A rental firm hires out palletizers by the season to feed mills, seed merchants and cement packers. It needs a floor-standing, four-axis bag palletizing robot arm, complete with its bag gripper. Hire staff are not robot technicians. The units run two shifts a day in dust, get knocked, and are moved by fork truck several times a year. Parts that wear must therefore be changed on site, and the gripper must come off quickly so that another tool can go on.

Bags arrive flat on a conveyor with 60 mm rollers at 82.5 mm pitch, and must stay level all the way to the pallet. A bag must not fall if air or power fails. If the control fails, the arm must be stopped before it wrecks its own structure. The control cabinet stands apart and is not part of this job.

The price is in the middle of the market. The maker is a small builder of heavy machines. Its volume pays for no dies, and it cannot grind gear teeth.

| Target | Value |
|---|---|
| Yearly volume | 100 |
| Payload at the flange, gripper included | 180 kg |
| Bags | up to 50 kg, 400 to 500 mm wide, up to 140 mm thick |
| Reach, waist axis to flange axis | at least 2,400 mm |
| Bag underside above the floor, from 1,300 to 2,400 mm out | 150 to 1,500 mm |
| Waist | ±140° or more, at least 110°/s |
| Flange turn | ±270° or more |
| Tool flange | ISO 9409-1-125-6-M10 |
| Floor | four M20 anchors on a 920 mm square; foot within 1,100 mm square |
| Total mass | at most 1,600 kg |
| Supply | 380 V three-phase, 8 kW; air at 6 bar |

# The design

**1. Lift the bag from between the rollers**

Suction leaks on dusty woven bags, and a side clamp lets a loose bag sag. I choose two combs of eight bent stainless rods that swing under the bag. A 14.3 mm rod in the 22.5 mm gap between rollers has 4.1 mm each side. The rows slide on slotted rails, so the side plates stand 357 to 557 mm apart.

At 125°/s and 2.7 m, a 50 kg bag pushes outward with 50 × 2.18² × 2.7 = 640 N. Acting 145 mm below the comb's shaft, with half the bag's weight at the fingertips, that asks about 125 N·m; the press plate can add 30. A 63 mm cylinder at 6 bar gives 1,870 N on a 107 mm lever, or 200 N·m. A check valve on each cylinder traps the air if the supply fails, and the valves keep the combs shut without current.

**2. Size the links at the far top corner of the stack**

The fingers swing to 433 mm below the flange, so the flange must work from 583 to 1,933 mm above the floor. The shoulder stands 255 mm ahead of the waist and 1,265 mm up. The flange lies 225 mm beyond the wrist pivot and 175 mm below it.

At the far top corner the wrist pivot is 1,920 mm out from the shoulder and 843 mm up, a distance of 2,097 mm. Links of 1,100 and 1,180 mm, opened to the 155° that I allow, span 2,226 mm. Two 1,000 mm links would span only 1,953 mm.

The robot stands on a 620 mm pedestal. Without it the same corner would be 2,414 mm away, more than both links in a straight line. A gantry would also cover the stack, but it has to be rebuilt at every hire.

**3. Keep the heavy drives at the shoulder and the bag level without a motor**

A motor and reducer at the elbow weigh 82 kg and would add 82 × 9.81 × 1.1 = 880 N·m to the shoulder. Instead, the forearm's drive sits on the shoulder axis and works through a crank, a drive link and the forearm's tail. The link's lever is never under 174 mm. The link bows to the rear because, with the arm open, a straight one would rub the cables that leave the hub.

A fifth motor could level the wrist, but it needs power and control to stay level. Two rods and an elbow plate do it by geometry. Their levers fall to 108 mm at the rear and 155 mm at the front, so neither loop nears dead centre.

**4. Let a spring carry half the shoulder's load**

| Axis | Needs | Has |
|---|---|---|
| Lower arm | 5,300 N·m (estimate), less 2,750 from the spring | 35 N·m × 159 × 0.8 = 4,450 N·m |
| Forearm | 3,350 N·m (estimate) | 4,450 N·m |
| Waist | 125°/s = 20.8 rpm × 4 × 35.6 = 2,970 rpm | 3,000 rpm; 3,136 N·m rated |
| Flange | 295°/s = 49.2 rpm × 81 = 3,980 rpm | 4,000 rpm; 465 N·m rated |

Without the spring the lower arm's drive would be overloaded. The alternative is a larger motor and reducer, with more draw on the supply. With the arm 85° forward, the spring is compressed 368 mm at 35 N/mm. It pulls 12.9 kN on a 214 mm lever.

The lower arm's hub also runs in a spherical roller bearing inside the crank's hub. Both cheeks of the turret then share the tilting load. I estimate 8,000 N·m on the near reducer, which allows 11,000.

**5. Leave the middle of the waist to the cables**

A motor on the waist axis would block the harness. It stands 180 mm off centre and drives a hollow reducer through gears, while ten leads climb a 63.5 mm sleeve.

Across the shoulder, four leads run as a flat band, 380 mm long between two clamps, that rolls under the hub. At the flange, the gripper's cable and hose wind on a fixed drum, about 560 mm a turn. These two wear most, so they plug in at the wrist.

**6. Stop a runaway on cheap parts**

Polyurethane blocks stop the lower arm at 42° back and 86° forward, and the crank at −17° and 112°. At the waist, a 32 mm steel pin meets a lug on the base at 164°. The drive's peak torque puts 7,840 / 0.245 = 32 kN on it. At 50 mm from its socket, where the lug's top lies, that is about 500 MPa, and at the pin's end, 78 mm down, 780. The surface may then yield at the socket, but heat-treated 42CrMo4 of 650 MPa bends right through only at 650 × 32³ / 6 = 3.5 kN·m, against 32 × 0.078 = 2.5. In a full-speed run the pin is meant to bend and spare the castings. Once its bent end is cut off, it is changed from above.

**7. Making**

- **Links, turret and wrist:** sand-cast ductile iron; the base is cast iron. Patterns suit 100 a year, and cores give hollow beams with their bosses in one piece. Shapes need 1.5° of draft, 3 mm of stock on machined faces and openings for the cores. Walls are about 10 mm in the lower arm and 9 mm in the forearm.
- **Pedestal:** mild-steel tube and plate, welded. The 25.4 mm top is faced to 23 mm afterwards, in two strips under the base's feet.
- **Pins and shafts of the arm's pivots:** 42CrMo4, turned with 0.1 mm left for grinding.
- **Waist gears:** alloy steel; a gear maker grinds the teeth.
- **Gripper frame:** sawn aluminium bar and profile. Sheet parts are laser-cut.
- **Caps:** turned acetal with O-rings, to keep dust out of the pivots.
- **Bought:** motors with brakes, reducers, bearings, seals, cylinders, valves, plugs and buffers.

**8. Assembly and service**

1. Weld, face and paint the pedestal.
2. Join waist reducer, turret and base; hoist them on, dowel and bolt down.
3. Hang lower arm and crank between the cheeks as a pair, then fit the reducers. Tighten the far one last, once the hub bearing has centred it.
4. Fit the shoulder motors, whose brakes then hold the links.
5. Add forearm, drive link, waist motor and balancer, then wrist, levelling rods and elbow plate.
6. Draw in the harness. All glands and clamps are split, so its plugs stay on.
7. Hang the bench-built gripper on its adapter by four screws.

On site, the gripper, its leads, the buffers, the stop pin and the encoder batteries come off without opening a main joint. The balancer needs a spacer to hold its spring before it is unpinned, so a slotted steel one, 60 mm long, must come with each robot; it isn't in the model yet. With the arm 10° forward it goes over the pull rod, into the 63 mm between the guide bush and the rod's eye. Back at 5° forward that gap is 60 mm: the spacer carries the spring, and the pin is free to come out or go in.

**9. Check against the brief**

| Target | Verdict |
|---|---|
| Payload 180 kg | Drives cover the static load; castings to be proof-loaded |
| Bag width and thickness | Met: 357 to 557 mm for 400 to 500; 161 mm under the raised press plate for 140 |
| 50 kg bag held, also without air | Cylinder torque suffices, at 200 N·m against 125 + 30; to be tested: welds, valves, and the sag of a 500 mm bag between fingertips about 250 mm apart |
| Reach | Met: 255 + 1,100 sin 75° + 1,180 cos 10° + 225 = 2,700 mm, against 2,400 |
| Stack heights | Met at all four corners; lower arm / forearm at 42° / −1°, 74° / 43°, 52° / 92° and −18° / 10° |
| Waist | Met: ±160° against ±140°, 125°/s against 110°/s |
| Flange turn | Met: ±360° against ±270° |
| Tool flange | Met in hole circle, threads, dowel and centring diameter; the 7 mm depth of its recess is to be checked against the standard |
| Floor | Met: 920 mm square of holes, 1,000 mm plate within 1,100 |
| Mass | Not shown yet: the estimated 1,450 kg is only 9% under 1,600; to be added up part by part, harness included, before release |
| 380 V, 8 kW | To be tested, with the drives' draw capped: the motors' ratings add up to 18 kW, though not all work at once; at 105°/s and full load, with the lower arm 85° forward and the forearm 20° below level, these two alone would take about (2,550 + 3,350 cos 20°) N·m × 1.83 rad/s = 10.4 kW. The controller must therefore cap the drives' total draw, which the notes on the cabinet don't ask for yet, so that the supply gives no more than 8 kW. With 0.8 of it left after the gears, this lift runs at 105 × 8 × 0.8 / 10.4 = 65°/s at most |
| Air at 6 bar | Met: the combs' 200 N·m is reached at 6 bar |
| Runaway stops | To be tested on the waist and arms; missed at the flange, which still has no hard stop in the model, so a runaway there tears the gripper's leads. Before release the wrist needs a stop with a trailing dog that withstands a full-speed run and acts before the leads run out; it takes some of the ±360° but must leave the ±270° asked for |
| Moves by fork truck | To be tested: forks fit under the pedestal's top rails, with the arm folded; the gussets keep them within 423 mm, so tipping must be worked out first |
| Yearly volume | No dies needed; the shop's capacity is to be tested |
| Middle price | Not costed |
| Two shifts a day in dust | Pivots are sealed and capped; the lives of reducers, bearings and spring are to be worked out |
| Quick gripper change | Four screws, the leads' clamps, a plug and a hose; to be timed |
| Wear parts changed on site | Shown for those in section 8, except that the balancer's spacer is still to be modelled; for pivot bearings, seals and reducers, a way to prop the arm is to be worked out |

**Weak spots still open**

- The crank's upper buffer takes at least 26 MPa at peak torque (11,100 / 0.176 m on 60 × 40 mm), over twice the forward pair's stress. Block and lug must grow, unless the block's maker confirms that load.
- The cable band has no room for more length, so its clamps must be set to marks, which the model lacks so far.
- Seats 0.2 mm out of line would add an estimated 10 kN to the hub bearing, making 76 of the 127 it allows.
- The forearm has heavy corners that may shrink; the first casting is to be X-rayed, and feeders or chills added where it has shrunk.
- No bag rate is promised until acceleration at full reach has been measured.

design.py (build123d, millimetres) builds the pieces and their assembly, and ends with product, the parts list, where each made piece names the folder of its shop programs. Its other words: bodies: what moves as one, the first standing still; joins: how the copies of a body hold; joints: a tree, each at 0 in the pose drawn; loops: pins that close a linkage; couples: gears, screws, belts and cables; springs: their two ends; cables: drawn only; order: each copy with the way it comes from, and how far; show: about six seconds of the product at work; stands: false if it is held, hung or bolted down; mounted: what a wall, door or bench holds; yearly: how many are made in a year; spec: the ratings, loads, sizes and flows of such a product; drives: what moves each axis; tools: tool points with their payload; unit: two parts of one bought reducer or screw. Part 1 of 6:

FILE: design.py
"""Four-axis bag palletizer on its pedestal, with a finger gripper."""

import math
from functools import cache

from build123d import *


# Links are drawn in side view: X to the rear, Y up, Z toward the near side.
# A bolt circle is (radius, count, first angle).

# Axes
PEDESTAL_H = 620
SHOULDER_OUT, SHOULDER_UP = 255, 645
LOWER_ARM, FOREARM = 1100, 1180
CRANK = (405, 32)  # crank pin from the shoulder, tail pin from the elbow
REAR_LEVER = (265, 148)  # rear rod's pins from the shoulder and the elbow
FRONT_LEVER = (-295, 240)  # front rod's pins from the elbow and the wrist
BALANCER_UP, BALANCER_SIDE = 215, 220
WRIST_OUT, WRIST_DOWN = 225, 105
GRIPPER_TURN, FINGER_OPEN = 5, 50

# Foundry and screws
DRAFT, STOCK = 1.5, 3
EDGE_BREAK, SHEET_BREAK = 0.5, 0.3  # chamfer on the cut edges that a hand meets, and on those of thin sheet
PITCH = {3: 0.5, 4: 0.7, 5: 0.8, 6: 1, 8: 1.25, 10: 1.5, 12: 1.75, 16: 2, 20: 2.5}
CLEAR = {3: 3.4, 4: 4.5, 5: 5.5, 6: 6.6, 8: 9, 10: 11, 12: 13.5, 16: 17.5, 20: 22}
HEAD = {3: 5.5, 4: 7, 5: 8.5, 6: 10, 8: 13, 10: 16, 12: 18, 16: 24, 20: 30}
SINK = {6: 11, 8: 15, 10: 18, 12: 20, 16: 26}
PRESS, PILOT = 0.045, 0.09  # on the diameter of a press fit; off the radius of a pilot in a milled register
SOFT_PRESS, CAP_PRESS = 0.8, 0.08  # oversize of rubber and of acetal
GROOVE_W, FACE_GROOVE, PLUG_THREAD = {2: 2.7, 3: 4}, 2.3, 12  # O-ring grooves by cord, and their depth in a face; length of a plug's thread
ZERO_D, ZERO_DEPTH, ZERO_SEAT = 10, 15, 18  # each axis has a reamed hole in both its links; the two pins of a setting gauge enter them only at its zero

# Pedestal
TOP_W, TOP_R, TOP_PLATE, TOP_T, TOP_STRIP, TOP_HOLE = 806, 6, 25.4, 23, 125, 380  # faced after welding, in two strips under the feet
FLOOR_W, FLOOR_T, FLOOR_PAD, FLOOR_ARM = 1000, 19.05, 300, 90  # floor plate
FLOOR_BOLTS, FLOOR_BOLT_HOLE = 920, 22  # square of four M20 anchors
LEG_W, APRON_W, TUBE_WALL, TUBE_R = 101.6, 88.9, 6.35, 9
LEG_AT = (TOP_W - LEG_W) / 2 - 2
LEG_L = PEDESTAL_H - TOP_T - FLOOR_T
APRON_L = 2 * LEG_AT - LEG_W
GUSSET_T, GUSSET_W, FOOT_GUSSET_H = 9.53, 88, 125
LUG_W, LUG_UP, LUG_HOLE = 330, 192, 30
REGULATOR_Y, REGULATOR_SCREWS = -130, 56

# Base
BASE_H, BASE_SEAT, BASE_DECK, BASE_R, BASE_WALL, BASE_GAP, DECK_FACE = 210, 205, 170, 274, 16, 14, 276
SKIRT_WALL = 20  # the risers on the feet feed the round wall through its own thickness
FOOT_H, FOOT_OUT, FOOT_IN, FOOT_SEAT = 40, 368, 190, 40
FOOT_BOLTS = [(sx * a, sy * b) for sx in (-1, 1) for sy in (-1, 1) for a, b in ((320, 247), (247, 320))]
FOOT_DOWELS, FOOT_DOWEL_D = [(-218, -345), (218, 345)], 12
FOOT_EYES = 580  # square of four M20 threads for the eyebolts that the folded arm is hoisted by
SUMP_R, SUMP_FLOOR, BASE_DRAIN = 92, 191, (196, 196)  # under the waist reducer, and its drain's radius and height
BOX_END, BOX_HALF, BOX_H = 378, 152, 170
BASE_LUG_TOP, BASE_LUG_FLARE, BASE_BEAM, BASE_BEAM_Z = 250, 14, (116, 330, 10, (246, 0)), 130  # the lug that stops the waist stands on a beam across the inside of the box
BASE_LUG_CAP, PAD_POCKET, PAD_POCKET_TOP = 32, (50, 40, 12, (-213, 0)), 178  # the lug and the zero hole's pad are cored out from inside
PANEL_Z, PANEL_W, PANEL_H, PANEL_T, PANEL_WINDOW = 92, 284, 140, 4.76, (244, 104)
PANEL_SCREWS = [(x, y) for x in (-132, 0, 132) for y in (-61, 61)]
SOCKETS, SOCKET_CUT, SOCKET_SCREWS = [(-58, -26), (-58, 26)], (86, 35), (103, 32)  # size 16B
SOCKET_H, HOOD_H, HOOD_SCREWS = 22, 44, [(-53, 0), (53, 0)]
AIR_INLET, AIR_VALVE_L = (96, 38), 50
BOARD_AT, BOARD_W, BOARD_H, BOARD_T, BOARD_SCREWS, BOARD_POST = (63, -14), 92, 64, 1.6, (82, 54), 10
HATCH, HATCH_T, HATCH_WINDOW, HATCH_SCREWS = (118, 76), 3.04, (96, 68), (108, 50)  # carries the board, and comes out with it for a change of cells
BOARD_PLUG, CELLS, HOLDER_PEGS = (-38, 0), [(-13, 13), (-13, -13)], [(2.75, 5.995), (49.23, -5.995)]  # Keystone 2460
SLEEVE_SEAT, SLEEVE_D, SLEEVE_BORE, SLEEVE_L = 78, 75, 63.5, 213
BASE_CLAMP_AT, BASE_CLAMP_R, CLAMP_BOSS, EARTH_AT = (175, -25, 100), 34, 12, (62, -25)  # the clamp's radius, angle and height

# Harness: each cable's place in the waist and its diameter; four go on to the wrist
LANES = {"power": [(2, 19, 12), (-11, -16, 12), (-12, 15, 12), (3, -19, 10)], "signal": [(13, 14, 7), (-18, -6, 7), (-19, 4, 7), (13, -14, 7)], "gripper": [(18, -6, 7), (18, 5, 8)]}
WRIST_LANES = [(-7, -7, 10), (7, -7, 7), (7, 7, 7), (-7, 7, 8)]
NEAR_LANES, FAR_LANES = [(0, 7, 12), (0, -7, 7)], [(-7, 7, 12), (-7, -7, 7), (7, 7, 12), (7, -7, 7)]  # in the cheeks' ports: axis 2; axes 3 and 1
# The wrist's four leads cross axis 2 side by side, in a loop that rolls under the lower arm's hub between two flat clamps
LOOP_CLAMP, LOOP_LANES, BAND_LANES = (52, 20, 24), (18, 8.5, -8.5, -18), (13, 4, -4, -12)  # width, height and length; the leads' places in a clamp, and where they are laced together
LOOP_POST, LOOP_POST_AT, LOOP_THREAD = 45, (-68, 0), 12  # one clamp stands on a spacer on the turret's roof, over the centre bearing's boss
HUB_PAD, HUB_PAD_AT = (16, 36, 3), (142, -35, 13)  # the other on a cast pad on the hub, beside its lug: radius, angle and lane
LOOP_R, LOOP_CENTRE, GLAND_BEND = 50, (50, -202, 8), 31  # with the arm upright, the loop's bight lies midway between the two hubs' lugs

# Waist; the turret's zero is the face that the reducer's flange bears on
TURRET_UP = 290
WAIST_OUTPUT_D, WAIST_PILOT_D, WAIST_FLANGE_D, WAIST_FLANGE_T, WAIST_PILOT_H = 300, 340, 400, 22, 18
WAIST_OUTPUT_SCREWS, WAIST_CASE_SCREWS = (118, 16, 11.25), (186, 16, 0)
MODULE, WHEEL_TEETH, PINION_TEETH, BACKLASH = 3, 96, 24, 0.12
WHEEL_Z, WHEEL_FACE, WHEEL_BORE, WHEEL_SCREWS = 22, (20, 50), 100, (60, 8, 0)
WHEEL_HUB_R, WHEEL_DISH, WHEEL_WELL = 88, (250, 14), (140, 23)  # diameter and depth; the screws' heads lie in the well
CENTRE_BEARING, CENTRE_BEARING_Z, CENTRE_BOSS_R, CENTRE_BOSS_Z = (95, 120, 13), 63, 76, 62  # 61819 between the centre gear's upper end and the turret's roof
PINION_FACE, PINION_BEARING, PINION_SHOULDER, PINION_CLIP = (-144, -111), (50, 90, 20), -101, (47, 2.15)  # 6210 beside the teeth; groove for a circlip DIN 471
WAIST_MOTOR_ANGLE, WAIST_MOTOR_Z = 78.75, 185
WAIST_MOTOR_OUT = MODULE * (WHEEL_TEETH + PINION_TEETH) / 2
WAIST_MOTOR = (WAIST_MOTOR_OUT * math.cos(math.radians(WAIST_MOTOR_ANGLE)), WAIST_MOTOR_OUT * math.sin(math.radians(WAIST_MOTOR_ANGLE)))
NECK_BORE, NECK_FLOOR, GEAR_ROOM_D, GEAR_ROOM_H, TURRET_TOP = 86, 37, 312, 79, 97  # the neck's cast floor shuts the grease room over two of the ring screws
SLEEVE_SEAL = (75, 95, 10)
GLAND_D, GLAND_TOP = 80, 115
WAIST_RINGS, WAIST_RING_Z, WAIST_FILL = [(335, 3), (203, 3)], 7, (120, 40)  # O-rings on pilot and output
DRUM_R = 203
ROOF_PAD, ROOF_PAD_END = (80, 20, 8, (225, -260)), 40  # thickens the roof from the near cheek to the centre bearing's boss, and feeds it as it freezes
STOP_AT, STOP_D, STOP_L, STOP_MOUTH, STOP_SLEEVE = 245, 32, 78, 10, (38, 42)  # the pin's free length hangs from the mouth of its socket
STOP_SPIGOT_D, STOP_SPIGOT, STOP_BOSS, KEEPER, KEEPER_T, KEEPER_SCREWS = 42, 60, (84, 120), (40, 108), 6.35, [(0, -42), (0, 42)]  # the socket runs through the nose, and a plate on top keeps the pin; its screws have round heads, since the leads' loop rolls over them

# Shoulder
SHOULDER_Z = SHOULDER_UP - TURRET_UP
CHEEK_IN, CHEEK_OUT, CHEEK_R, CHEEK_BOSS, REDUCER_L = 150, 208, 163, 168, 108
RING_D, RING_T, REDUCER_D, OUTPUT_D, OUTPUT_PILOT = 325, 30, 284, 253, 5  # flange, body and output of an RV-500N, 138 long
RING_SCREWS, OUTPUT_SCREWS = (152, 16, 11.25), (82, 16, 11.25)  # the ring's screws stand outside that body
HUB_FACE, HUB_FLOOR, HUB_R, HUB_ROOM = CHEEK_OUT - REDUCER_L, 40, 141, 112
# A sealed spherical roller bearing in the crank's hub props the lower arm's hub, so that the near reducer is tilted by 8,000 N m at most, of the 11,000 it allows.
# The bearing takes up to 66 kN of its 127; the cheeks yield 0.02 a kN, so seats that are 0.2 out of line add 10 kN
HUB_BEARING, HUB_BEARING_AT, HUB_CLIP, CRANK_HUB_FACE, HUB_SEAT = (55, 100, 31), 21, (52, 2.15), 20, 35
JOURNAL_D, JOURNAL_FACE, JOURNAL_SEAT = 65, 7, 50
JOURNAL_VENT = 10  # lets the air out of the blind seat as the journal is pressed in
SEAT_D, SEAT_T, SEAT_PORTS, OUTPUT_TOP = 236, 26, [(0, 95), (0, -95)], -14
SHOULDER_RINGS = [(203, 3), (187, 3)]  # O-rings under the motor seat and on the output
SEAT_SCREWS = [(110 * math.cos(math.radians(a + b)), 110 * math.sin(math.radians(a + b))) for a in (45, 135, 225, 315) for b in (-9, 9)]
CABLE_PORT, CABLE_PORT_D = (0, -210), 50
PORT_FLARE = 2  # cast on the inside of each cheek, so that the drill leaves no edge for the cables to chafe on
ROOT_FILLET = 36  # from the far cheek to the drum and the waist motor's pad, and from both cheeks to the nose
LIFT_PAD, EAR_RIB = (138, 30, 14, (194, -290)), (110, 22, 10, (196, 105), 29)
LIFT_HOLES, FAR_LIFT_HOLES = [(140, -290), (248, -290)], [(32, -290), (140, -290)]  # for a transport bracket on each cheek

# Buffers of axes 2 and 3, just beyond their ranges
BUFFER_D, TALL_BUFFER = 40, 40
END_BUFFER, BACK_BUFFER, CRANK_BUFFER, BUFFER_PLATE, BUFFER_THREAD = (80, 60, 30), (80, 60, 50), (60, 40, 40), 5, 17  # length, width and height, with their steel plate
FORWARD_STOP, ARM_BACK_STOP, CRANK_BACK_STOP, CRANK_TOP_STOP, CLOSING_STOP = 86, -42, -17, 112, 62  # angles at which they are met
FORWARD_LEVER, FORWARD_LANES = 100, (-41, 41)
BACK_SEAT, BACK_LANES, LUG_T = (-58, -210), (72, -56), 58
CRANK_SEAT, CRANK_LUG = (176, -129), (147, 198, 58, -146)  # height and lane of the buffer on the far ear; the lug's radii, thickness and far face

# Servo motors: flange 174 with pilot 114.3, and flange 130 with pilot 110
MOTOR_W, MOTOR_PILOT, MOTOR_SHAFT, MOTOR_SHAFT_L, MOTOR_SCREWS = 174, 114.3, 35, 70, (100, 4, 45)
KEY, KEYWAY_TO, KEYWAY_END, KEYWAY_RELIEF = (10, 8), 20.8, -60, 42.4  # DIN 6885; the slotting tool runs out into a relief groove
MOTOR_POWER_Z, MOTOR_SIGNAL_Z = 135, 214
SMALL_W, SMALL_PILOT, SMALL_SHAFT, SMALL_SHAFT_L, SMALL_SCREWS = 130, 110, 22, 50, (72.5, 4, 45)
SMALL_POWER_Z, SMALL_SIGNAL_Z = 72, 136

# Tapered roller bearings and lip seals (bore, outside, width)
ROD_BEARING, ROD_SEAL = (25, 47, 15), (32, 47, 7)  # 32005 X
LINK_BEARING, LINK_SEAL = (40, 68, 19), (50, 68, 8)  # 32008 X
ELBOW_BEARING, ELBOW_SEAL = (55, 90, 23), (70, 90, 10)  # 32011 X
ROD_SEAT, LINK_SEAT, ELBOW_SEAT, SHOULDER_STEP = 23.4, 28, 34, 6
SHIM, FORK_SHIM = 1, 2  # between a shaft's end and what its screw draws on
CAP_RING, ELBOW_CAP_RING, FORK_CAP_RING, CAP_RING_AT = (44, 2), (65, 2), (85, 2), 4  # O-rings that hold the caps

# Overhung pivots of the rods and the balancer's foot
PIN_FLANGE_D, PIN_FLANGE_T, PIN_SPIGOT, PIN_SCREWS = 75, 10, 14, (30, 6, 0)
EYE_HALF, EYE_AT, PIN_FACE, EAR_FACE = 25.4, 38, 100, 90
REAR_LUG, FRONT_LUG, WRIST_LUG, BALANCER_LUG = 222, 170, 94, BALANCER_SIDE - EYE_AT
REAR_EYE_D, REAR_ROD_W, FRONT_EYE_D, FRONT_ROD_W, ROD_T = 96, 76, 80, 66, 36

# Forked pivots of the drive link and the wrist
LINK_HALF, LINK_SLOT, LINK_TINE = 35, 41, 66
NOSE_HALF, WRIST_SLOT, WRIST_TINE = 52, 59, 115
FORK_FLANGE_D, FORK_FLANGE_T, FORK_SCREWS = 88, 10, (35, 6, 0)
CRANK_PLATE_T, CRANK_PLATE_X, CRANK_EYE_R = 6.35, 332, 70
CRANK_PLATE_SCREWS = [(CRANK[0] + 57 * math.cos(math.radians(a)), CRANK[1] + 57 * math.sin(math.radians(a))) for a in range(30, 360, 72)]
CRANK_PARTING = -45

# Lower arm and elbow
ARM_FRONT, ARM_REAR, ARM_HALF, ARM_WALL = -105, 42, 100, 10
ARM_PLUGS, ARM_PLUG_D = [(-32, 445), (-32, 705)], 58
ARM_CABLE, GROMMET_SEAT, ARM_THROAT = (260, 50), 72, (-16, 955)
ARM_ZERO, ARM_PAD = (-16, 190), (96, 28, 5, (-44, 190))
REAR_BUFFER, BUFFER_SEAT = 885, 44
ELBOW_HALF, ELBOW_SLOT, ELBOW_TINE, ELBOW_RELIEF, ELBOW_RELIEF_D = 66, 73, 105, 10, 82
ELBOW_FLANGE_D, ELBOW_FLANGE_T, ELBOW_SCREWS = 140, 20, (55, 8, 0)
ELBOW_THREAD, ELBOW_PITCH, ELBOW_NUT_AT, ELBOW_NUT = (150, 174), 2, 158, (75, 13)  # M55 x 2 for the nut that sets the elbow's bearings
PLATE_MID, PLATE_FRONT = 167, 196
PLATE_WINDOW, PLATE_OVAL = (0, 124, -7), (101, 50)  # centre and tilt; half axes

# Forearm: x, underside, top, half width
FOREARM_ROWS = [(-1180, -48, 48, 47), (-1100, -48, 57, 48), (-1000, -35, 79, 50), (-800, -7, 115, 54), (-600, 9, 142, 57), (-400, 14, 157, 60), (-200, 8, 162, 61), (-90, -12, 162, 61), (0, -34, 160, 61), (90, -12, 150, 61), (170, 22, 136, 61), (260, 24, 116, 61), (340, 10, 99, 61), (405, -10, 84, 61)]
FOREARM_WALL = 9
FOREARM_PORTS = [(-930, 42, 88, 34, 10, 46), (-620, 80, 150, 40, 6, 52), (-350, 88, 51, 50, 0, 55)]  # x, y, length, width, tilt, floor of the rebate
PORT_LEDGE, PORT_PLUG_T = 5, 5
PORT_SIDES = [(51.5, 1.2), (56.7, 0.9), (60.4, 0.4)]  # half width of the beam at each port, and the slope of its side
TAIL_SLOT, TAIL_SLOT_W = (70, 44, 10, (112, 0), 25), 44  # core opening under the tail
FOREARM_INLET, FOREARM_CLAMP_AT, NOSE_PAD, NOSE_CABLES = -100, (-108, 40), 55, (-24, -8, 8, 24)
ENTRY, ENTRY_T = (120, 42), 17  # split cable entry frame, size 16B

# Wrist
WRIST_BORE, WRIST_FLANGE_D, WRIST_SCREWS, WRIST_SEAT_T, WRIST_SEAT_H = 160, 190, (87.5, 12, 15), 8, 43
WRIST_PILOT_D, WRIST_FLANGE_T, WRIST_REDUCER_L, WRIST_CASE_R = 140, 18, 42, 76
WRIST_RINGS, WRIST_RING_Z, WRIST_PORTS, WRIST_PORT_DEPTH = [(135, 3), (49, 3)], 5, [(-72, 0), (72, 0)], 26  # O-rings on pilot and output, and grease ports
WRIST_CLAMP_AT, WRIST_CLAMP_R, WRIST_CLAMP_LEAN = (0, 86, -88), 19, 30
# The gripper's cable and hose plug in on a bracket on the far tine
LEAD_LANES = [(0, 13, 7), (0, -13, 8)]
LEAD_BRACKET, LEAD_BRACKET_AT, LEAD_BRACKET_SCREWS, LEAD_CLAMP_AT = (56, 94, 54, 4.76, 6), (-135, -6), [(54, -18), (54, 18)], 80  # width, leg, flange, thickness, bend radius
LEAD_OUT = WRIST_CLAMP_R + CLAMP_BOSS
CABLE_DRUM_R, CABLE_DRUM_Z, CABLE_CHANNEL, CABLE_DRUM_SCREW = 85, (-60, -26.5), (-56, -35), -30.5  # heights from the face of the reducer's flange
TOOL_D, TOOL_T, TOOL_BORE, TOOL_RECESS, TOOL_PILOT, TOOL_SCREWS, TOOL_FIXING = 160, 20, 80, 7, 40, (62.5, 6, 30), (52, 6, 15)  # ISO 9409-1-125-6-M10
TOOL_DOWEL = (TOOL_SCREWS[0], 0)  # the standard's pin hole, midway between two threads
DOWEL_DOWN = 8.5  # the dowel lies shut in between the adapter's step and the reducer
TOOL_DOWN = WRIST_DOWN + WRIST_SEAT_T + WRIST_REDUCER_L + TOOL_T

# Balancer, measured down from the elbow
BALANCER_L = LOWER_ARM - BALANCER_UP
HEAD_D, HEAD_T, HEAD_SPIGOT, HEAD_TOP, TIE_RODS = 220, 22, 6, 85, (98, 6, 0)
BARREL_D, BARREL_WALL, BARREL_BORE, BARREL_L = 177.8, 6.35, 165.5, 618  # honed
TOP_EYE_R, TOP_EYE_SCREWS = 54, 72
PISTON_TOP, PISTON_T, PULL_ROD_D, FOOT_EYE_L, BUSH_D = 115, 20, 31.75, 75, 40
WEAR_BAND, WEAR_GROOVE = (10, 1.5), 162.3
# 35 N/mm: 5.3 kN with the arm upright and 13 kN at 85 degrees. The wire works between 330 and 620 MPa in a pallet's cycle, and reaches 800 at most;
# the spring is wound hot, ground flat, shot-peened and preset
SPRING_D, SPRING_WIRE, SPRING_COILS, SPRING_FREE = 158, 19.05, 14, 735
SPRING_L = HEAD_TOP + HEAD_T + BARREL_L - HEAD_SPIGOT - PISTON_TOP - PISTON_T
SPRING_PILOT_R, SPRING_PILOT_H = SPRING_D / 2 - SPRING_WIRE - 0.95, 10
PULL_ROD_L = BALANCER_L - FOOT_EYE_L - PISTON_TOP - PISTON_T - SPRING_PILOT_H

# Gripper, measured down from the tool flange: X along the bag, Y across it
# Each row is set to the bag by sliding its carriage and its cylinder's anchor along the rails: from 357 between the side plates, as drawn, to 557
ADAPTER_L, ADAPTER_W, ADAPTER_T, CENTRING_SEAT = 245, 190, 19.05, 74
SPACER_W, SPACER_L, SPACER_H, SPACER_SCREWS, SPACER_SINK, SPACER_DOWEL = 44.45, 180, 60.325, 50, 12, 14
HANGERS = 78  # four screws from below hang the finished gripper on its adapter
RAIL_W, RAIL_L, RAIL_AT, RAIL_LIP, RAIL_PORT, RAIL_THREAD = 45, 760, 100, 4.5, 6.8, 18
RAIL_TOP = ADAPTER_T + SPACER_H
RAIL_BOTTOM = RAIL_TOP + RAIL_W
END_PLATE_T = 6.35
CARRIAGE_L, CARRIAGE_W, CARRIAGE_T, CARRIAGE_SCREWS, GUIDE_W, GUIDE_L, GUIDE_H = 310, 144, 12.7, 45, 25.4, 56, 44.45
GUIDE_AT, GUIDE_SCREWS = RAIL_AT + RAIL_W / 2 + 0.2 + GUIDE_W / 2, 30
BLOCK_AT, BLOCK_H, BLOCK_SCREWS, BLOCK_FOOT = 136, 36.5, 105, 15  # pillow block UCP205
SHAFT_AT, SHAFT_D, SHAFT_L = 175, 25, 360
SHAFT_DOWN = RAIL_BOTTOM + CARRIAGE_T + BLOCK_H
LEVER_AT, LEVER_T, LEVER_R, LEVER_W, CYLINDER_AT = 165, 15.88, 30, 31, -39
FINGERS, FINGER_PITCH, FINGER_D, FINGER_OUT, FINGER_TOP, FINGER_DOWN, FINGER_IN, FINGER_BEND = 8, 82.5, 14.287, 22, 62, 222, 122, 22
BAR_L, BAR_W, BAR_T, BARS = 610, 31.75, 9.525, (78, 165)
BAR_FACE = FINGER_OUT - FINGER_D / 2 - BAR_T
SIDE_L, SIDE_TOP, SIDE_H, SIDE_R, SIDE_T = 500, 126, 82, 5, 1.9
SIDE_WELDS, SIDE_WELD_D = [(x, 0) for x in (-210, -70, 70, 210)], 6  # plug welds to the lower bar, dressed flush
# Bore 63 holds a comb shut with 200 N m; a 50 kg bag, swung at full speed and reach, opens it with 120
CYLINDER_PIN, CYLINDER_BORE, CYLINDER_W, CYLINDER_EYE, CYLINDER_ENDS, CYLINDER_PORTS = 16, 63, 75, 40, (32, 253), (50, 235)  # ISO 15552
ROD_STANDOUT, ROD_EXTENSION, ROD_THREAD, ROD_NUT, CLEVIS_L, CLEVIS_SLOT = 37, 22, 32, 8, 64, 32  # the rod is ordered 22 longer; the clevis ISO 8140 takes 24 of its M16 x 1.5
ROD_SHOULDER = CYLINDER_ENDS[1] + ROD_STANDOUT + ROD_EXTENSION
CYLINDER_L = ROD_SHOULDER + ROD_NUT + CLEVIS_L
ANCHOR_W, ANCHOR_H, ANCHOR_L, ANCHOR_END, ANCHOR_SCREWS = 63.5, 25.4, 130, 20, (-22, -98)  # along the rail from the pin
CYLINDER_DOWN, RAIL_MID = RAIL_TOP - ANCHOR_H / 2, RAIL_TOP + RAIL_W / 2
ARM_L = (SHAFT_DOWN - CYLINDER_DOWN) / math.cos(math.radians(FINGER_OPEN / 2))
CYLINDER_STROKE = 2 * ARM_L * math.sin(math.radians(FINGER_OPEN / 2))
ANCHOR_AT = SHAFT_AT - CYLINDER_STROKE / 2 - CYLINDER_L
BRIDGE_W, BRIDGE_T, BRIDGE_SCREWS, PRESS_SCREWS = 70, 9.53, 40, (80, 30)  # hold-down
PRESS_BODY, PRESS_YOKE, PRESS_STROKE, PRESS_L, PRESS_W, PRESS_T = 72, 12, 50, 400, 130, 3.04
VALVE_SCREWS = 40
TRAY, TRAY_AT, TRAY_SCREWS, TRAY_THREAD, TRAY_CLAMP_AT = (80, 250, 23, 3.04, 4), (25, -22), [(-25, 15.5), (25, 15.5)], 16, 228  # under the spiral leads: width, leg, flange, thickness, bend radius

EYE = "eye"
CUT = Mode.SUBTRACT


# ---------------------------------------------------------------- shapes and features


def circle(radius, count, first=0):
    """The points of a bolt circle."""
    return [(radius * math.cos(a := math.radians(first + 360 * k / count)), radius * math.sin(a)) for k in range(count)]


def corners(length, width, at=(0, 0)):
    """The four points of a rectangular hole pattern."""
    return [(at[0] + sx * length / 2, at[1] + sy * width / 2) for sx in (-1, 1) for sy in (-1, 1)]


def fourfold(*points):
    """The corners (x, y, radius) of one quarter, and the same in the other three."""
    return [(c * x - s * y, s * x + c * y, r) for c, s in ((1, 0), (0, 1), (-1, 0), (0, -1)) for x, y, r in points]


def outline(*points):
    """A face, drawn anticlockwise. (x, y) is a corner, (x, y, r) a rounded one, (x, y, -c) a chamfered one; (x, y, r, EYE) wraps round a circle."""
    spots = [Vector(p[0], p[1]) for p in points]
    wraps = [p[2] if len(p) > 3 else 0 for p in points]
    headings = []
    for k, a in enumerate(spots):
        span = spots[(k + 1) % len(spots)] - a
        headings.append(math.atan2(span.Y, span.X) + math.asin((wraps[k] - wraps[(k + 1) % len(spots)]) / span.length))
    ends, edges = [], []
    for k, p in enumerate(points):
        before, after = (Vector(math.cos(h), math.sin(h)) for h in (headings[k - 1], headings[k]))
        size = p[2] if len(p) > 2 else 0
        if wraps[k]:
            a, b = (spots[k] + Vector(way.Y, -way.X) * size for way in (before, after))
        else:
            back = size * math.tan(math.radians(before.get_angle(after)) / 2) if size > 0 else -size
            a, b = spots[k] - before * back, spots[k] + after * back
        ends.append((a, b, before, size))
    for k, (a, b, before, size) in enumerate(ends):
        if size:
            edges.append(Edge.make_tangent_arc(a, before, b) if size > 0 else Edge.make_line(a, b))
        if (ends[(k + 1) % len(ends)][0] - b).length > 1e-6:
            edges.append(Edge.make_line(b, ends[(k + 1) % len(ends)][0]))
    return Face(Wire(edges))


def oblong(length, width, radius=0, at=(0, 0), tilt=0):
    """A rectangle with round corners."""
    x, y = length / 2, width / 2
    return Pos(*at) * Rot(0, 0, tilt) * outline((-x, -y, radius), (x, -y, radius), (x, y, radius), (-x, y, radius))


def disc(radius, at=(0, 0)):
    return Pos(*at) * Face(Wire.make_circle(radius))


def prism(face, z0, z1):
    return Solid.extrude(Pos(0, 0, z0) * face, (0, 0, z1 - z0))


def spun(*points):
    """A profile of (radius, z) revolved about Z."""
    return Solid.revolve(Plane.XZ * outline(*points), 360, Axis.Z)


def tapered(face, z0, z1, edge=0, draft=DRAFT):
    """The face drawn from z0 to z1 with draft, its far edges rounded."""
    face = face if face.normal_at().Z * (z1 - z0) > 0 else -face
    solid = Solid.extrude_taper(Pos(0, 0, z0) * face, (0, 0, z1 - z0), draft)
    return solid.fillet(edge, [e for e in solid.edges() if abs(e.center().Z - z1) < 0.1]) if edge else solid


def slab(face, z0, z1, edge=0, parting=0):
    """A cast slab from z0 to z1, widest at the parting."""
    if z0 < parting < z1:
        return tapered(face, parting, z1, edge).fuse(tapered(face, parting, z0, edge))
    return tapered(face, z0, z1, edge) if parting <= z0 else tapered(face, z1, z0, edge)


def boss(radius, z0, z1, at=(0, 0), edge=2, parting=0):
    """A round cast boss, widest at the parting."""
    lean, widest = math.tan(math.radians(DRAFT)), min(max(parting, z0), z1)
    rim = [(radius - lean * (widest - z0), z0, edge), *([(radius, widest)] if z0 < widest < z1 else []), (radius - lean * (z1 - widest), z1, edge)]
    return Pos(*at) * spun((0, z0), *rim, (0, z1))


def even(rows, count):
    """Rows at even steps, on curves that pass through the given ones and never overshoot them."""
    rates = [[(v - u) / (b[0] - a[0]) for u, v in zip(a, b)] for a, b in zip(rows, rows[1:])]
    slopes = [rates[0], *([2 * p * q / (p + q) if p * q > 0 else 0 for p, q in zip(a, b)] for a, b in zip(rates, rates[1:])), rates[-1]]
    out = []
    for i in range(count):
        x = rows[0][0] + (rows[-1][0] - rows[0][0]) * i / (count - 1)
        k = min(sum(r[0] <= x for r in rows), len(rows) - 1) - 1
        h = rows[k + 1][0] - rows[k][0]
        t = (x - rows[k][0]) / h
        out.append([(1 + 2 * t) * (1 - t) ** 2 * a + t * (1 - t) ** 2 * h * p + t * t * (3 - 2 * t) * b + t * t * (t - 1) * h * q for a, b, p, q in zip(rows[k], rows[k + 1], slopes[k], slopes[k + 1])])
    return out


def beam(rows, edge, wall=0, parting=0):
    """A cast beam lofted along X through rows (x, y0, y1, z0, z1), with draft from the parting; with a wall, the room inside, which is widest in its middle."""
    lean, sections = math.tan(math.radians(DRAFT)), []
    for x, y0, y1, z0, z1 in rows:
        y0, y1, z0, z1, widest = y0 + wall, y1 - wall, z0 + wall, z1 - wall, (z0 + z1) / 2 if wall else parting
        low, high = lean * (widest - z0), lean * (z1 - widest)
        section = outline((y0, widest), (y0 + low, z0, edge), (y1 - low, z0, edge), (y1, widest), (y1 - high, z1, edge), (y0 + high, z1, edge))
        sections.append(Plane.YZ.offset(x) * section.outer_wire())
    return Solid.make_loft(sections)


def turned(*points):
    """Feature: a profile of (radius, z) revolved about Z."""
    revolve(Plane.XZ * outline(*points), Axis.Z)


def drilled(diameter, depth, above=0):
    """Feature: a plain hole down from the current locations."""
    add(prism(disc(diameter / 2), -depth, above), mode=CUT)


def faced(diameter, height=8):
    """Feature: a round machined face; what stands above it is cut away."""
    add(prism(disc(diameter / 2), 0, height), mode=CUT)


def bored(diameter, depth, lead=0.8):
    """Feature: a seat with a lead-in chamfer."""
    r = diameter / 2
    add(spun((0, -depth), (r, -depth), (r, -lead), (r + lead, 0), (0, 0)), mode=CUT)


def tapped(size, depth, above=0):
    """Feature: a blind thread, drilled two pitches deeper."""
    core, floor = (size - PITCH[size]) / 2, -depth - 2 * PITCH[size]
    add(spun((0, floor), (core, floor), (core, -depth), (size / 2, -depth), (size / 2, above), (0, above)), mode=CUT)


def counterbored(size, depth, sink):
    """Feature: a clearance hole with room for a cap screw's head."""
    add(spun((0, -depth), (CLEAR[size] / 2, -depth), (CLEAR[size] / 2, -sink), (SINK[size] / 2, -sink), (SINK[size] / 2, 0), (0, 0)), mode=CUT)


def countersunk(size, depth):
    """Feature: a clearance hole for an ISO 10642 screw."""
    rim, r = 1.12 * size, CLEAR[size] / 2
    add(spun((0, -depth), (r, -depth), (r, r - rim), (rim, 0), (0, 0)), mode=CUT)


def face_groove(bore, cord):
    """Feature: the groove for an O-ring in a face."""
    inner, outer = ((bore + cord + s * GROOVE_W[cord]) / 2 for s in (-1, 1))
    add(spun((inner, -FACE_GROOVE), (outer, -FACE_GROOVE), (outer, 0), (inner, 0)), mode=CUT)


def rim_groove(bore, cord):
    """Feature: the groove for an O-ring round a pilot."""
    r, half = bore / 2, GROOVE_W[cord] / 2
    add(spun((r, -half), (r + cord, -half), (r + cord, half), (r, half)), mode=CUT)


def grease_port(depth):
    """Feature: the thread for a plug, drilled on into a grease room."""
    drilled(10, PLUG_THREAD, 1)
    add(spun((0, -depth - 2.7), (4.5, -depth), (4.5, 0), (0, 0)), mode=CUT)


def blind(diameter, depth, above=0):
    """Feature: a plain hole that ends in the drill's point."""
    r = diameter / 2
    add(spun((0, -depth - 0.6 * r), (r, -depth), (r, above), (0, above)), mode=CUT)


def zero_hole():
    """Feature: the reamed hole for a pin of the setting gauge."""
    blind(ZERO_D, ZERO_DEPTH, 3)


def buffer_screws(size):
    """The two screws of a buffer block."""
    return [(s * size[0] / 4, 0) for s in (-1, 1)]


def buffer_threads(seats):
    """Feature: the threads in each (seat, size) of a buffer block."""
    for seat, size in seats:
        with Locations(seat), Locations(*buffer_screws(size)):
            tapped(8, BUFFER_THREAD)


def near(z, at=(0, 0)):
    """A face that looks toward +Z."""
    return Pos(*at, z)


def far(z, at=(0, 0)):
    """A face that looks toward -Z, z beyond the middle."""
    return Pos(*at, -z) * Rot(180, 0, 0)


def facing(origin, way, across=(0, 0, 1)):
    """A face at origin that looks along way; its x runs along across."""
    return Location(Plane(origin, x_dir=across, z_dir=way))


def cup_seat(bearing):
    """The P7 bore that a bearing's cup is pressed into."""
    return bearing[1] - PRESS


def bearing_seats(bearing, half, depth, at=(0, 0), middle=0, face=0):
    """Feature: an eye with a seat on each side for a tapered bearing and its seal, and a shoulder between."""
    with Locations(near(middle + half, at), far(half - middle, at)):
        if face:
            faced(face)
        bored(cup_seat(bearing), depth)
    with Locations(near(middle + half, at)):
        drilled(bearing[1] - SHOULDER_STEP, 2 * half)


def pin_seat(face=PIN_FACE):
    """Feature: the machined face, spigot hole and threads for an overhung pin."""
    faced(face)
    bored(ROD_BEARING[0], PIN_SPIGOT + 2)
    with PolarLocations(*PIN_SCREWS):
        tapped(6, 14)


def flat_at(shape, place):
    """The flat face of a shape that lies at a place."""
    plane = Plane(place)
    level = [f for f in shape.faces().filter_by(GeomType.PLANE) if f.normal_at().dot(plane.z_dir) > 0.9999 and abs(plane.to_local_coords(f.center()).Z) < 0.01]
    return min(level, key=lambda f: (f.center() - plane.origin).length)


def break_rims(shape, places, size=EDGE_BREAK):
    """Feature: the broken outer edge of the cut face at each place."""
    chamfer([edge for place in places for edge in flat_at(shape, place).outer_wire().edges()], size)


def break_mouth(diameter):
    """Feature: the broken edge of a round hole at the current locations."""
    r = diameter / 2
    add(spun((0, -2 * EDGE_BREAK), (r - EDGE_BREAK, -2 * EDGE_BREAK), (r + 2 * EDGE_BREAK, EDGE_BREAK), (0, EDGE_BREAK)), mode=CUT)


def involute(teeth):
    """The outline of a spur gear, a tooth on +X."""
    pitch = MODULE * teeth / 2
    base, tip, root = pitch * math.cos(math.radians(20)), pitch + MODULE, pitch - 1.25 * MODULE
    roll = lambda r: math.tan(a := math.acos(base / max(r, base))) - a
    half = lambda r: (math.pi * MODULE - 2 * BACKLASH) / 4 / pitch + roll(pitch) - roll(r)
    spot = lambda r, a: Vector(r * math.cos(a), r * math.sin(a))
    radii, edges = [max(base, root) + (tip - max(base, root)) * (k / 5) ** 1.5 for k in range(6)], []
    for k in range(teeth):
        a, step = 2 * math.pi * k / teeth, 2 * math.pi / teeth
        up, down = [spot(r, a - half(r)) for r in radii], [spot(r, a + half(r)) for r in radii[::-1]]
        foot, heel = spot(root, a - half(root)), spot(root, a + half(root))
        edges += [Edge.make_line(foot, up[0])] if root < base else []
        edges += [Edge.make_spline(up), Edge.make_three_point_arc(up[-1], spot(tip, a), down[0]), Edge.make_spline(down)]
        edges += [Edge.make_line(down[-1], heel)] if root < base else []
        edges.append(Edge.make_three_point_arc(heel, spot(root, a + step / 2), spot(root, a + step - half(root))))
    return Face(Wire(edges))


# ---------------------------------------------------------------- castings: each body stands as poured, with its machining stock

PANEL = facing((BOX_END, 0, PANEL_Z), (1, 0, 0), (0, 1, 0))
CHEEKS = Pos(-SHOULDER_OUT, 0, SHOULDER_Z) * Rot(90, 0, 0)
WRIST_UNDER = facing((-WRIST_OUT, -WRIST_DOWN, 0), (0, -1, 0), (1, 0, 0))
WAIST_PORTS = [near(TURRET_TOP, WAIST_FILL), facing((0, *BASE_DRAIN), (0, 1, 0))]  # the fill in the turret above the gears, the drain in the base below the reducer
WAIST_PORT_DEPTHS = [TURRET_TOP - GEAR_ROOM_H + 2, BASE_DRAIN[0] - SUMP_R + 4]
BASE_STUD = Rot(0, 0, BASE_CLAMP_AT[1]) * far(STOCK - BASE_DECK, (BASE_CLAMP_AT[0], 0))
STOP_SOCKET, STOP_TOP = far(-STOP_MOUTH, (-STOP_AT, 0)), near(STOP_MOUTH + STOP_SPIGOT, (-STOP_AT, 0))
PINION_SEAT = WAIST_MOTOR_Z + PINION_SHOULDER - 2
THROAT = facing((*ARM_THROAT, 0), (0, 1, 0))
LOOP_POST_SEAT = facing((*LOOP_POST_AT, TURRET_TOP), (0, 0, 1), (0, -1, 0))
HUB_PAD_SEAT = Rot(0, 0, HUB_PAD_AT[1]) * facing((HUB_PAD_AT[0], 0, HUB_PAD_AT[2]), (1, 0, 0))
NOSE_ENTRY = Pos(*FOREARM_PORTS[0][:2]) * Rot(0, 0, FOREARM_PORTS[0][4]) * far(NOSE_PAD)
FOREARM_BOSS = far(FOREARM_ROWS[6][3] - 10, FOREARM_CLAMP_AT)  # under the head of the clamp's screw

# Seats of the buffers. The lower arm's front face leaves its hub at ARM_LEAN; the hubs' lugs come round from behind
ARM_LEAN = 10
FORWARD = Rot(0, 0, FORWARD_STOP - ARM_LEAN)
FORWARD_SEATS = [FORWARD * facing((-HUB_R - END_BUFFER[2], FORWARD_LEVER, z), (1, 0, 0)) for z in FORWARD_LANES]
BACK_SEATS = [facing((*BACK_SEAT, z), (1, 0, 0), (0, 1, 0)) for z in BACK_LANES]
TOP_SEAT = facing((-CRANK_BUFFER[2], *CRANK_SEAT), (1, 0, 0), (0, 1, 0))
CLOSING_SEAT = Pos(0, LOWER_ARM) * Rot(0, 0, CLOSING_STOP) * facing((-200, FOREARM_ROWS[6][1] - END_BUFFER[2], 0), (0, 1, 0))
TURRET_BUFFERS = [(CHEEKS * seat, size) for seats, size in ((FORWARD_SEATS, END_BUFFER), (BACK_SEATS, BACK_BUFFER), ([TOP_SEAT], CRANK_BUFFER)) for seat in seats]

# Zero holes of axis 1 (base, turret), axis 2 (turret, lower arm), axis 3 (turret, crank) and axis 4 (wrist housing, adapter)
BASE_ZERO = facing((-263, 20, 178), (-1, 0, 0))
TURRET_ZEROS = [facing((-225, 50, -8), (-1, 0, 0)), CHEEKS * facing((0, CHEEK_BOSS - 1, 180), (0, 1, 0)), CHEEKS * far(CHEEK_OUT - 3, (105, -150))]
LOWER_ARM_ZERO, CRANK_ZERO = near(ARM_HALF + 3, ARM_ZERO), far(LINK_TINE, (CRANK[0] - 57, CRANK[1]))
WRIST_ZERO, TOOL_ZERO = near(WRIST_LUG - 3, (-262, -85)), facing((-45, -ADAPTER_W / 2, ADAPTER_T / 2), (0, -1, 0))
WRIST_STUD = Rot(0, 0, WRIST_CLAMP_LEAN) * facing((0, 53, WRIST_CLAMP_AT[2]), (0, 1, 0))
BRACKET_SEAT = facing((*LEAD_BRACKET_AT, 2 - WRIST_LUG), (0, 0, -1), (0, -1, 0))
COUPLING_SEATS = [facing((LEAD_BRACKET[3], y, LEAD_BRACKET[3] + LEAD_OUT), (1, 0, 0)) for _, y, _ in LEAD_LANES]
DRUM_SCREWS = [Rot(0, 0, a) * facing((WRIST_FLANGE_D / 2, 0, CABLE_DRUM_SCREW), (1, 0, 0)) for a in (60, 180, 300)]
TRAY_THREADS = [facing((TRAY_AT[0] + x, -ADAPTER_W / 2, ADAPTER_T + TRAY_AT[1] + z), (0, -1, 0)) for x, z in TRAY_SCREWS]

# Machined faces whose rims lie open to the hand
NEAR_CHEEK, FAR_EAR = CHEEKS * near(CHEEK_OUT), CHEEKS * far(BALANCER_LUG, (0, BALANCER_UP))
TURRET_RIMS = [far(WAIST_FLANGE_T), CHEEKS * far(CHEEK_OUT), CHEEKS * near(REAR_LUG, REAR_LEVER), near(WAIST_MOTOR_Z, WAIST_MOTOR)]
BASE_RIMS = [near(BASE_H)]
ARM_RIMS = [near(HUB_FACE + OUTPUT_PILOT), near(ELBOW_TINE, (0, LOWER_ARM)), far(ELBOW_TINE, (0, LOWER_ARM))]
CRANK_RIMS = [far(LINK_TINE, CRANK)]
LINK_RIMS = [side(LINK_HALF, (0, y)) for side in (near, far) for y in (0, LOWER_ARM)]
FOREARM_RIMS = [*[side(half, spot) for side in (near, far) for half, spot in ((NOSE_HALF, (-FOREARM, 0)), (ELBOW_HALF, (0, 0)), (LINK_TINE, CRANK))], NOSE_ENTRY]
PORT_MOUTHS = [(Pos(x, y, s * half) * Rot(0, -s * slope, tilt) * side(0), length, width) for s, side in ((1, near), (-1, far))
               for (x, y, length, width, tilt, _), (half, slope) in list(zip(FOREARM_PORTS, PORT_SIDES))[side is far:]]
PLATE_RIMS = [near(PLATE_MID + LINK_HALF), far(LINK_HALF - PLATE_MID), near(REAR_LUG, REAR_LEVER), near(PLATE_FRONT, FRONT_LEVER), far(-FRONT_LUG, FRONT_LEVER)]
WRIST_RIMS = [near(WRIST_TINE), far(WRIST_TINE), near(WRIST_LUG, FRONT_LEVER), WRIST_UNDER]


def hub_lug(angle):
    """The lug on a hub that meets its buffer when the hub has turned back by angle."""
    x, y = BACK_SEAT[0] + BACK_BUFFER[2], BACK_SEAT[1] - BACK_BUFFER[0] / 2 - 1
    return Rot(0, 0, -angle) * outline((x, -90, 6), (x, y, 6), (x + 28, y, 14), (88, -90, 6))


def crank_lug():
    """The lug on the crank's far side that comes up against the buffer on the ear."""
    inner, outer, thickness, _ = CRANK_LUG
    return Rot(0, 0, -CRANK_TOP_STOP) * outline((0, inner, 6), (thickness, inner - 1, 6), (thickness, outer - 9, 12), (0, outer, 6))


@cache
def base_body():
    foot = outline((130, 222), (222, 130), (FOOT_OUT, FOOT_IN, 14), (FOOT_OUT, FOOT_OUT, 98), (FOOT_IN, FOOT_OUT, 14))
    rib_way = math.degrees(math.atan2(FOOT_OUT - 222, FOOT_IN - 130))
    lug = lambda grow: outline((214 - grow, -42 - grow, 6 + grow), (290 + grow, -54 - grow, 6 + grow), (290 + grow, 54 + grow, 6 + grow), (214 - grow, 42 + grow, 6 + grow))
    rib = Solid.make_loft([Pos(0, 0, z) * oblong(length, t, 5, (length / 2 - 20, 0)).outer_wire() for z, length, t in ((FOOT_H - 10, 172, 18), (152, 38, 13))])
    with BuildPart() as body:
        turned((0, BASE_GAP), (BASE_R + 4, BASE_GAP), (BASE_R, 158, 22), (189, 186, 18), (186, BASE_H + STOCK, 3), (SUMP_R + 1, BASE_H + STOCK), (SUMP_R, SUMP_FLOOR, 3), (0, SUMP_FLOOR))
        add(tapered(oblong(220, 2 * BOX_HALF + 8, 10, (BOX_END + 5.5 - 110, 0)), BASE_GAP, BOX_H, 8))
        with PolarLocations(0, 4):
            add([tapered(foot, BASE_GAP, FOOT_H + 2, 5), tapered(foot, BASE_GAP, -STOCK)])
            add([Pos(142, 221) * Rot(0, 0, rib_way) * rib, Pos(221, 142) * Rot(0, 0, 90 - rib_way) * rib])
        add([tapered(lug(0), 140, BASE_LUG_TOP, 4), tapered(lug(BASE_LUG_FLARE), BOX_H - 2, BOX_H + 30, draft=28)])
        add(tapered(oblong(100, 70, 20, (-215, 0)), 140, 200, 12))  # pad for the waist's zero hole
        add(tapered(oblong(32, 30, 6, (0, BASE_DRAIN[0] - 14.5)), 172, BASE_DRAIN[1] + 11, 3))
    return body.part

@cache
def base_room():
    with BuildPart() as room:
        turned((0, -20), (BASE_R - SKIRT_WALL + 5, -20), (BASE_R - SKIRT_WALL, 146, 12), (190, BASE_DECK - STOCK, 20), (0, BASE_DECK - STOCK))
        add(tapered(oblong(200, 2 * BOX_HALF - 56, 12, (BOX_END - BASE_WALL - 98, 0)), -20, BOX_H - BASE_WALL, 8))
        add(tapered(oblong(*BASE_BEAM), BASE_DECK, BASE_BEAM_Z, 5, 5), mode=CUT)
        add(tapered(oblong(38, 52, 16, (252, 0)), BASE_BEAM_Z - 2, BASE_LUG_TOP - BASE_LUG_CAP, 8, 3))  # keeps the lug's walls even
        add(tapered(oblong(*PAD_POCKET), BASE_BEAM_Z, PAD_POCKET_TOP, 6, 3))
        add(PANEL * prism(oblong(*PANEL_WINDOW, 12), -26, 12))
        add(boss(SLEEVE_SEAT / 2 - STOCK, BASE_DECK - 10, BASE_H + 30, parting=BASE_GAP))
    return room.part


def make_base():
    with BuildPart() as base:
        add(base_body())
        add(base_room(), mode=CUT)
        add([prism(oblong(800, 800), -10, 0), prism(disc(200), BASE_H, BASE_H + 10)], mode=CUT)
        with Locations(near(BASE_H)):
            bored(WAIST_OUTPUT_D, BASE_H - BASE_SEAT)
        with Locations(far(-BASE_DECK)):
            faced(DECK_FACE)
            bored(SLEEVE_SEAT, 40)
            with PolarLocations(*WAIST_OUTPUT_SCREWS):
                drilled(CLEAR[16], 40)
        with Locations(far(-BASE_DECK, EARTH_AT)):
            tapped(6, 12)
        with Locations(BASE_STUD):
            tapped(8, 21)
        with Locations(*[near(FOOT_H, p) for p in FOOT_BOLTS]):
            faced(FOOT_SEAT, 30)
            drilled(CLEAR[20], FOOT_H)
        with Locations(*[near(FOOT_H, p) for p in corners(FOOT_EYES, FOOT_EYES)]):
            faced(FOOT_SEAT, 30)
            tapped(20, 30)
            break_mouth(20)
        with Locations(*[near(FOOT_H + 2, p) for p in corners(FOOT_EYES, FOOT_EYES)]):
            break_mouth(FOOT_SEAT)
        with Locations(*[near(FOOT_H + 2, p) for p in FOOT_DOWELS]):
            drilled(FOOT_DOWEL_D, FOOT_H + 2)
            break_mouth(FOOT_DOWEL_D)
        with Locations(WAIST_PORTS[1]):
            grease_port(WAIST_PORT_DEPTHS[1])
        with Locations(BASE_ZERO):
            zero_hole()
        with Locations(PANEL):
            add(prism(oblong(330, 190), 0, 12), mode=CUT)
            with Locations(*PANEL_SCREWS):
                tapped(6, 12)
        break_rims(base.part, BASE_RIMS)
    return base.part


@cache
def turret_body():
    near_cheek = outline((-84, -345, 85), (300, -345, 8), (272, -215, 400), (278, 10, 300), (*REAR_LEVER, 42, EYE), (146, 130, 90), (0, 0, CHEEK_R, EYE), (-122, -170, 300))
    far_cheek = outline((-84, -345, 85), (290, -345, 12), (290, -171, 12), (160, -171, ROOT_FILLET), (0, 0, CHEEK_R, EYE), (-122, -170, 300))  # runs on into the waist motor's neck
    ear = outline((-132, 80, 5), (95, 100, 5), (0, BALANCER_UP, 42, EYE), (-74, 214, 12))
    ear_block = outline((-CRANK_BUFFER[2], 90), (-CRANK_BUFFER[2], 208, 2), (-70, 208, 10), (-108, 122, 4))
    nose = outline((-78, -344, 75), (130, -344), (130, -288), (-62, -288, 24), (-64, -163, 8), (-122, -150, 6))
    root = outline((0, -32), (ROOT_FILLET + 4, -32), (ROOT_FILLET + 4, -1), (0, -1, ROOT_FILLET), (0, ROOT_FILLET + 4), (-4, ROOT_FILLET + 4), (-4, -28))
    corner = outline((-4, -4), (ROOT_FILLET + 4, -4), (ROOT_FILLET + 4, -1), (0, -1, ROOT_FILLET), (0, ROOT_FILLET + 4), (-4, ROOT_FILLET + 4))
    seat, reach, half = -HUB_R - END_BUFFER[2], FORWARD_LEVER + END_BUFFER[1] / 2 + 2, FORWARD_LANES[1] + END_BUFFER[0] / 2 + 2
    bracket = FORWARD * outline((seat, reach, 2), (seat - 16, reach, 8), (seat - 85, 36), (seat, 36))
    with BuildPart() as body:
        turned((0, -WAIST_FLANGE_T - STOCK), (222, -WAIST_FLANGE_T - STOCK), (222, 16, 8), (DRUM_R, 22, 6), (DRUM_R, TURRET_TOP, 14), (52, TURRET_TOP, 4), (52, GLAND_TOP, 2), (0, GLAND_TOP))
        add(Pos(*WAIST_MOTOR) * spun((0, 8), (60, 8, 6), (60, 150, 10), (78, 168), (0, 168)))
        add(prism(oblong(MOTOR_W + 4, MOTOR_W + 4, 16, WAIST_MOTOR), WAIST_MOTOR_Z - 20, WAIST_MOTOR_Z + STOCK))
        add(prism(oblong(*STOP_BOSS, 20, (-STOP_AT, 0)), STOP_MOUTH, STOP_MOUTH + STOP_SPIGOT))
        add(TURRET_ZEROS[0] * prism(oblong(26, 30, 3), -18, 0))
        add(facing((-10, CHEEK_IN + 1, TURRET_TOP), (-1, 0, 0), (0, -1, 0)) * prism(root, 0, 135))
        with Locations(CHEEKS):
            add(tapered(near_cheek, CHEEK_IN, CHEEK_OUT - 3, 10))
            add(tapered(far_cheek, -CHEEK_IN, 3 - CHEEK_OUT, 10))
            add(tapered(ear, -CHEEK_IN - 2, -BALANCER_LUG - STOCK, 2))
            add(prism(oblong(80, 20, 0, (0, BALANCER_UP + 49)), -CHEEK_OUT, 0), mode=CUT)  # flat to stand it on
            add(slab(nose, -CHEEK_IN - 10, CHEEK_IN + 10))
            add(tapered(oblong(*ROOF_PAD), CHEEK_IN + 2, ROOF_PAD_END, 3))
            add([facing((-69, y, side * CHEEK_IN), (0, side, 0), (1, 0, 0)) * prism(corner, 0, 134) for side, y in ((1, -302), (-1, -168))])
            add(prism(bracket, -half, half))
            add(prism(ear_block, -CHEEK_IN - 10, CRANK_SEAT[1] + CRANK_BUFFER[1] / 2) - prism(disc(REDUCER_D / 2 + 4), -CHEEK_OUT, 0))
            add(tapered(oblong(*LIFT_PAD), CHEEK_OUT - 8, CHEEK_OUT - 1, 1.5))
            add(prism(oblong(20, BACK_BUFFER[0] + 8, 3, (BACK_SEAT[0] - 10, BACK_SEAT[1])), BACK_LANES[1] - BACK_BUFFER[1] / 2 - 2, BACK_LANES[0] + BACK_BUFFER[1] / 2 + 2))
            add([boss(CHEEK_BOSS, CHEEK_IN + 2, CHEEK_OUT + STOCK, edge=-2), boss(CHEEK_BOSS, -CHEEK_OUT - STOCK, -CHEEK_IN - 2, edge=-2)])
            add(boss(48, CHEEK_IN - 6, REAR_LUG + STOCK, REAR_LEVER))
            add(tapered(oblong(*EAR_RIB), CHEEK_OUT - 12, CHEEK_OUT + 6, 5))
    return body.part


@cache
def gear_room():
    low, seat, seal, high = CENTRE_BOSS_Z - STOCK, CENTRE_BEARING[1] / 2 - STOCK, SLEEVE_SEAL[1] / 2 - STOCK, GEAR_ROOM_H - STOCK
    roof = [(CENTRE_BOSS_R + 2, GEAR_ROOM_H, -4), (CENTRE_BOSS_R, low), (seat, low), (seat - 0.5, high), (seal, high), (seal - 0.5, high + 11), (34, high + 11)]
    with BuildPart() as room:
        turned((0, -75), (198, -75), (198, -STOCK), (166, -STOCK), (166, WAIST_PILOT_H - STOCK), (GEAR_ROOM_D / 2, WAIST_PILOT_H - STOCK), (GEAR_ROOM_D / 2, GEAR_ROOM_H, 5), *roof, (34, GLAND_TOP + 12), (0, GLAND_TOP + 12))
        add(prism(disc(NECK_BORE / 2, WAIST_MOTOR), NECK_FLOOR, WAIST_MOTOR_Z + 30))
    return room.part


@cache
def turret_rooms():
    flare = spun((0, -PORT_FLARE - 2), (CABLE_PORT_D / 2 - 2, -PORT_FLARE - 2), (CABLE_PORT_D / 2 + PORT_FLARE + 1, 1), (0, 1))
    with BuildPart() as rooms:
        add(gear_room())
        with Locations(CHEEKS):
            add(boss(REDUCER_D / 2 - STOCK, -CHEEK_OUT - 30, -CHEEK_IN + 10, edge=0, parting=-500))
            add(boss(REDUCER_D / 2 - STOCK, CHEEK_IN - 10, CHEEK_OUT + 30, edge=0, parting=500))
            add(tapered(outline((60, -235, 15), (245, -235, 15), (250, 70, 15), (185, 60, 15), (165, -100, 60)), CHEEK_IN - 5, CHEEK_IN + 30, 8))  # pocket
            add(boss(28, CHEEK_IN - 10, CHEEK_IN + 32, REAR_LEVER, 8))
            add([side(-CHEEK_IN, CABLE_PORT) * flare for side in (near, far)])
    return rooms.part


def make_turret():
    with BuildPart() as turret:
        add(turret_body())
        add(turret_rooms(), mode=CUT)
        with Locations(far(WAIST_FLANGE_T)):
            faced(2 * STOP_AT)
            bored(WAIST_FLANGE_D + 4, WAIST_FLANGE_T, EDGE_BREAK)
        with Locations(STOP_TOP):
            drilled(STOP_SPIGOT_D, STOP_SPIGOT)
            with Locations(*KEEPER_SCREWS):
                tapped(8, 16)
        with Locations(far(0)):
            bored(WAIST_PILOT_D, WAIST_PILOT_H)
            with PolarLocations(*WAIST_CASE_SCREWS):
                tapped(16, 26)
        with Locations(far(-CENTRE_BOSS_Z)):
            faced(2 * CENTRE_BOSS_R + 6)
            bored(CENTRE_BEARING[1], GEAR_ROOM_H - CENTRE_BOSS_Z)
        with Locations(far(-GEAR_ROOM_H)):
            drilled(SLEEVE_SEAL[1], SLEEVE_SEAL[2] + 1, 2)
            drilled(GLAND_D, GLAND_TOP - GEAR_ROOM_H)
        with Locations(WAIST_PORTS[0]):
            grease_port(WAIST_PORT_DEPTHS[0])
        with Locations(LOOP_POST_SEAT):
            tapped(6, LOOP_THREAD)
        with Locations(near(WAIST_MOTOR_Z, WAIST_MOTOR)):
            add(prism(oblong(MOTOR_W + 8, MOTOR_W + 8), 0, 8), mode=CUT)
            bored(MOTOR_PILOT, 5)
            with Locations((0, 0, -5)):
                bored(PINION_BEARING[1], WAIST_MOTOR_Z - 5 - PINION_SEAT)
            with PolarLocations(*MOTOR_SCREWS):
                drilled(12, 21)
        with Locations(CHEEKS * near(CHEEK_OUT), CHEEKS * far(CHEEK_OUT)):
            faced(2 * CHEEK_BOSS + 2)
            bored(REDUCER_D, CHEEK_OUT - CHEEK_IN + 1)
            with PolarLocations(*RING_SCREWS):
                tapped(12, 27)
        with Locations(CHEEKS * near(CHEEK_OUT, CABLE_PORT), CHEEKS * far(CHEEK_OUT, CABLE_PORT)):
            drilled(CABLE_PORT_D, CHEEK_OUT - CHEEK_IN + 1)
        with Locations(*[CHEEKS * near(CHEEK_OUT - 1, p) for p in LIFT_HOLES], *[CHEEKS * far(CHEEK_OUT - 3, p) for p in FAR_LIFT_HOLES]):
            tapped(16, 24, 1)
            break_mouth(16)
        buffer_threads(TURRET_BUFFERS)
        with Locations(*TURRET_ZEROS):
            zero_hole()
        with Locations(CHEEKS * near(REAR_LUG, REAR_LEVER)):
            pin_seat()
        with Locations(FAR_EAR):
            pin_seat(EAR_FACE)
        chamfer(flat_at(turret.part, FAR_EAR).outer_wire().edges().sort_by(SortBy.LENGTH)[:-1], EDGE_BREAK)  # all but the step round the face
        break_rims(turret.part, [NEAR_CHEEK, *TURRET_RIMS])
    return turret.part
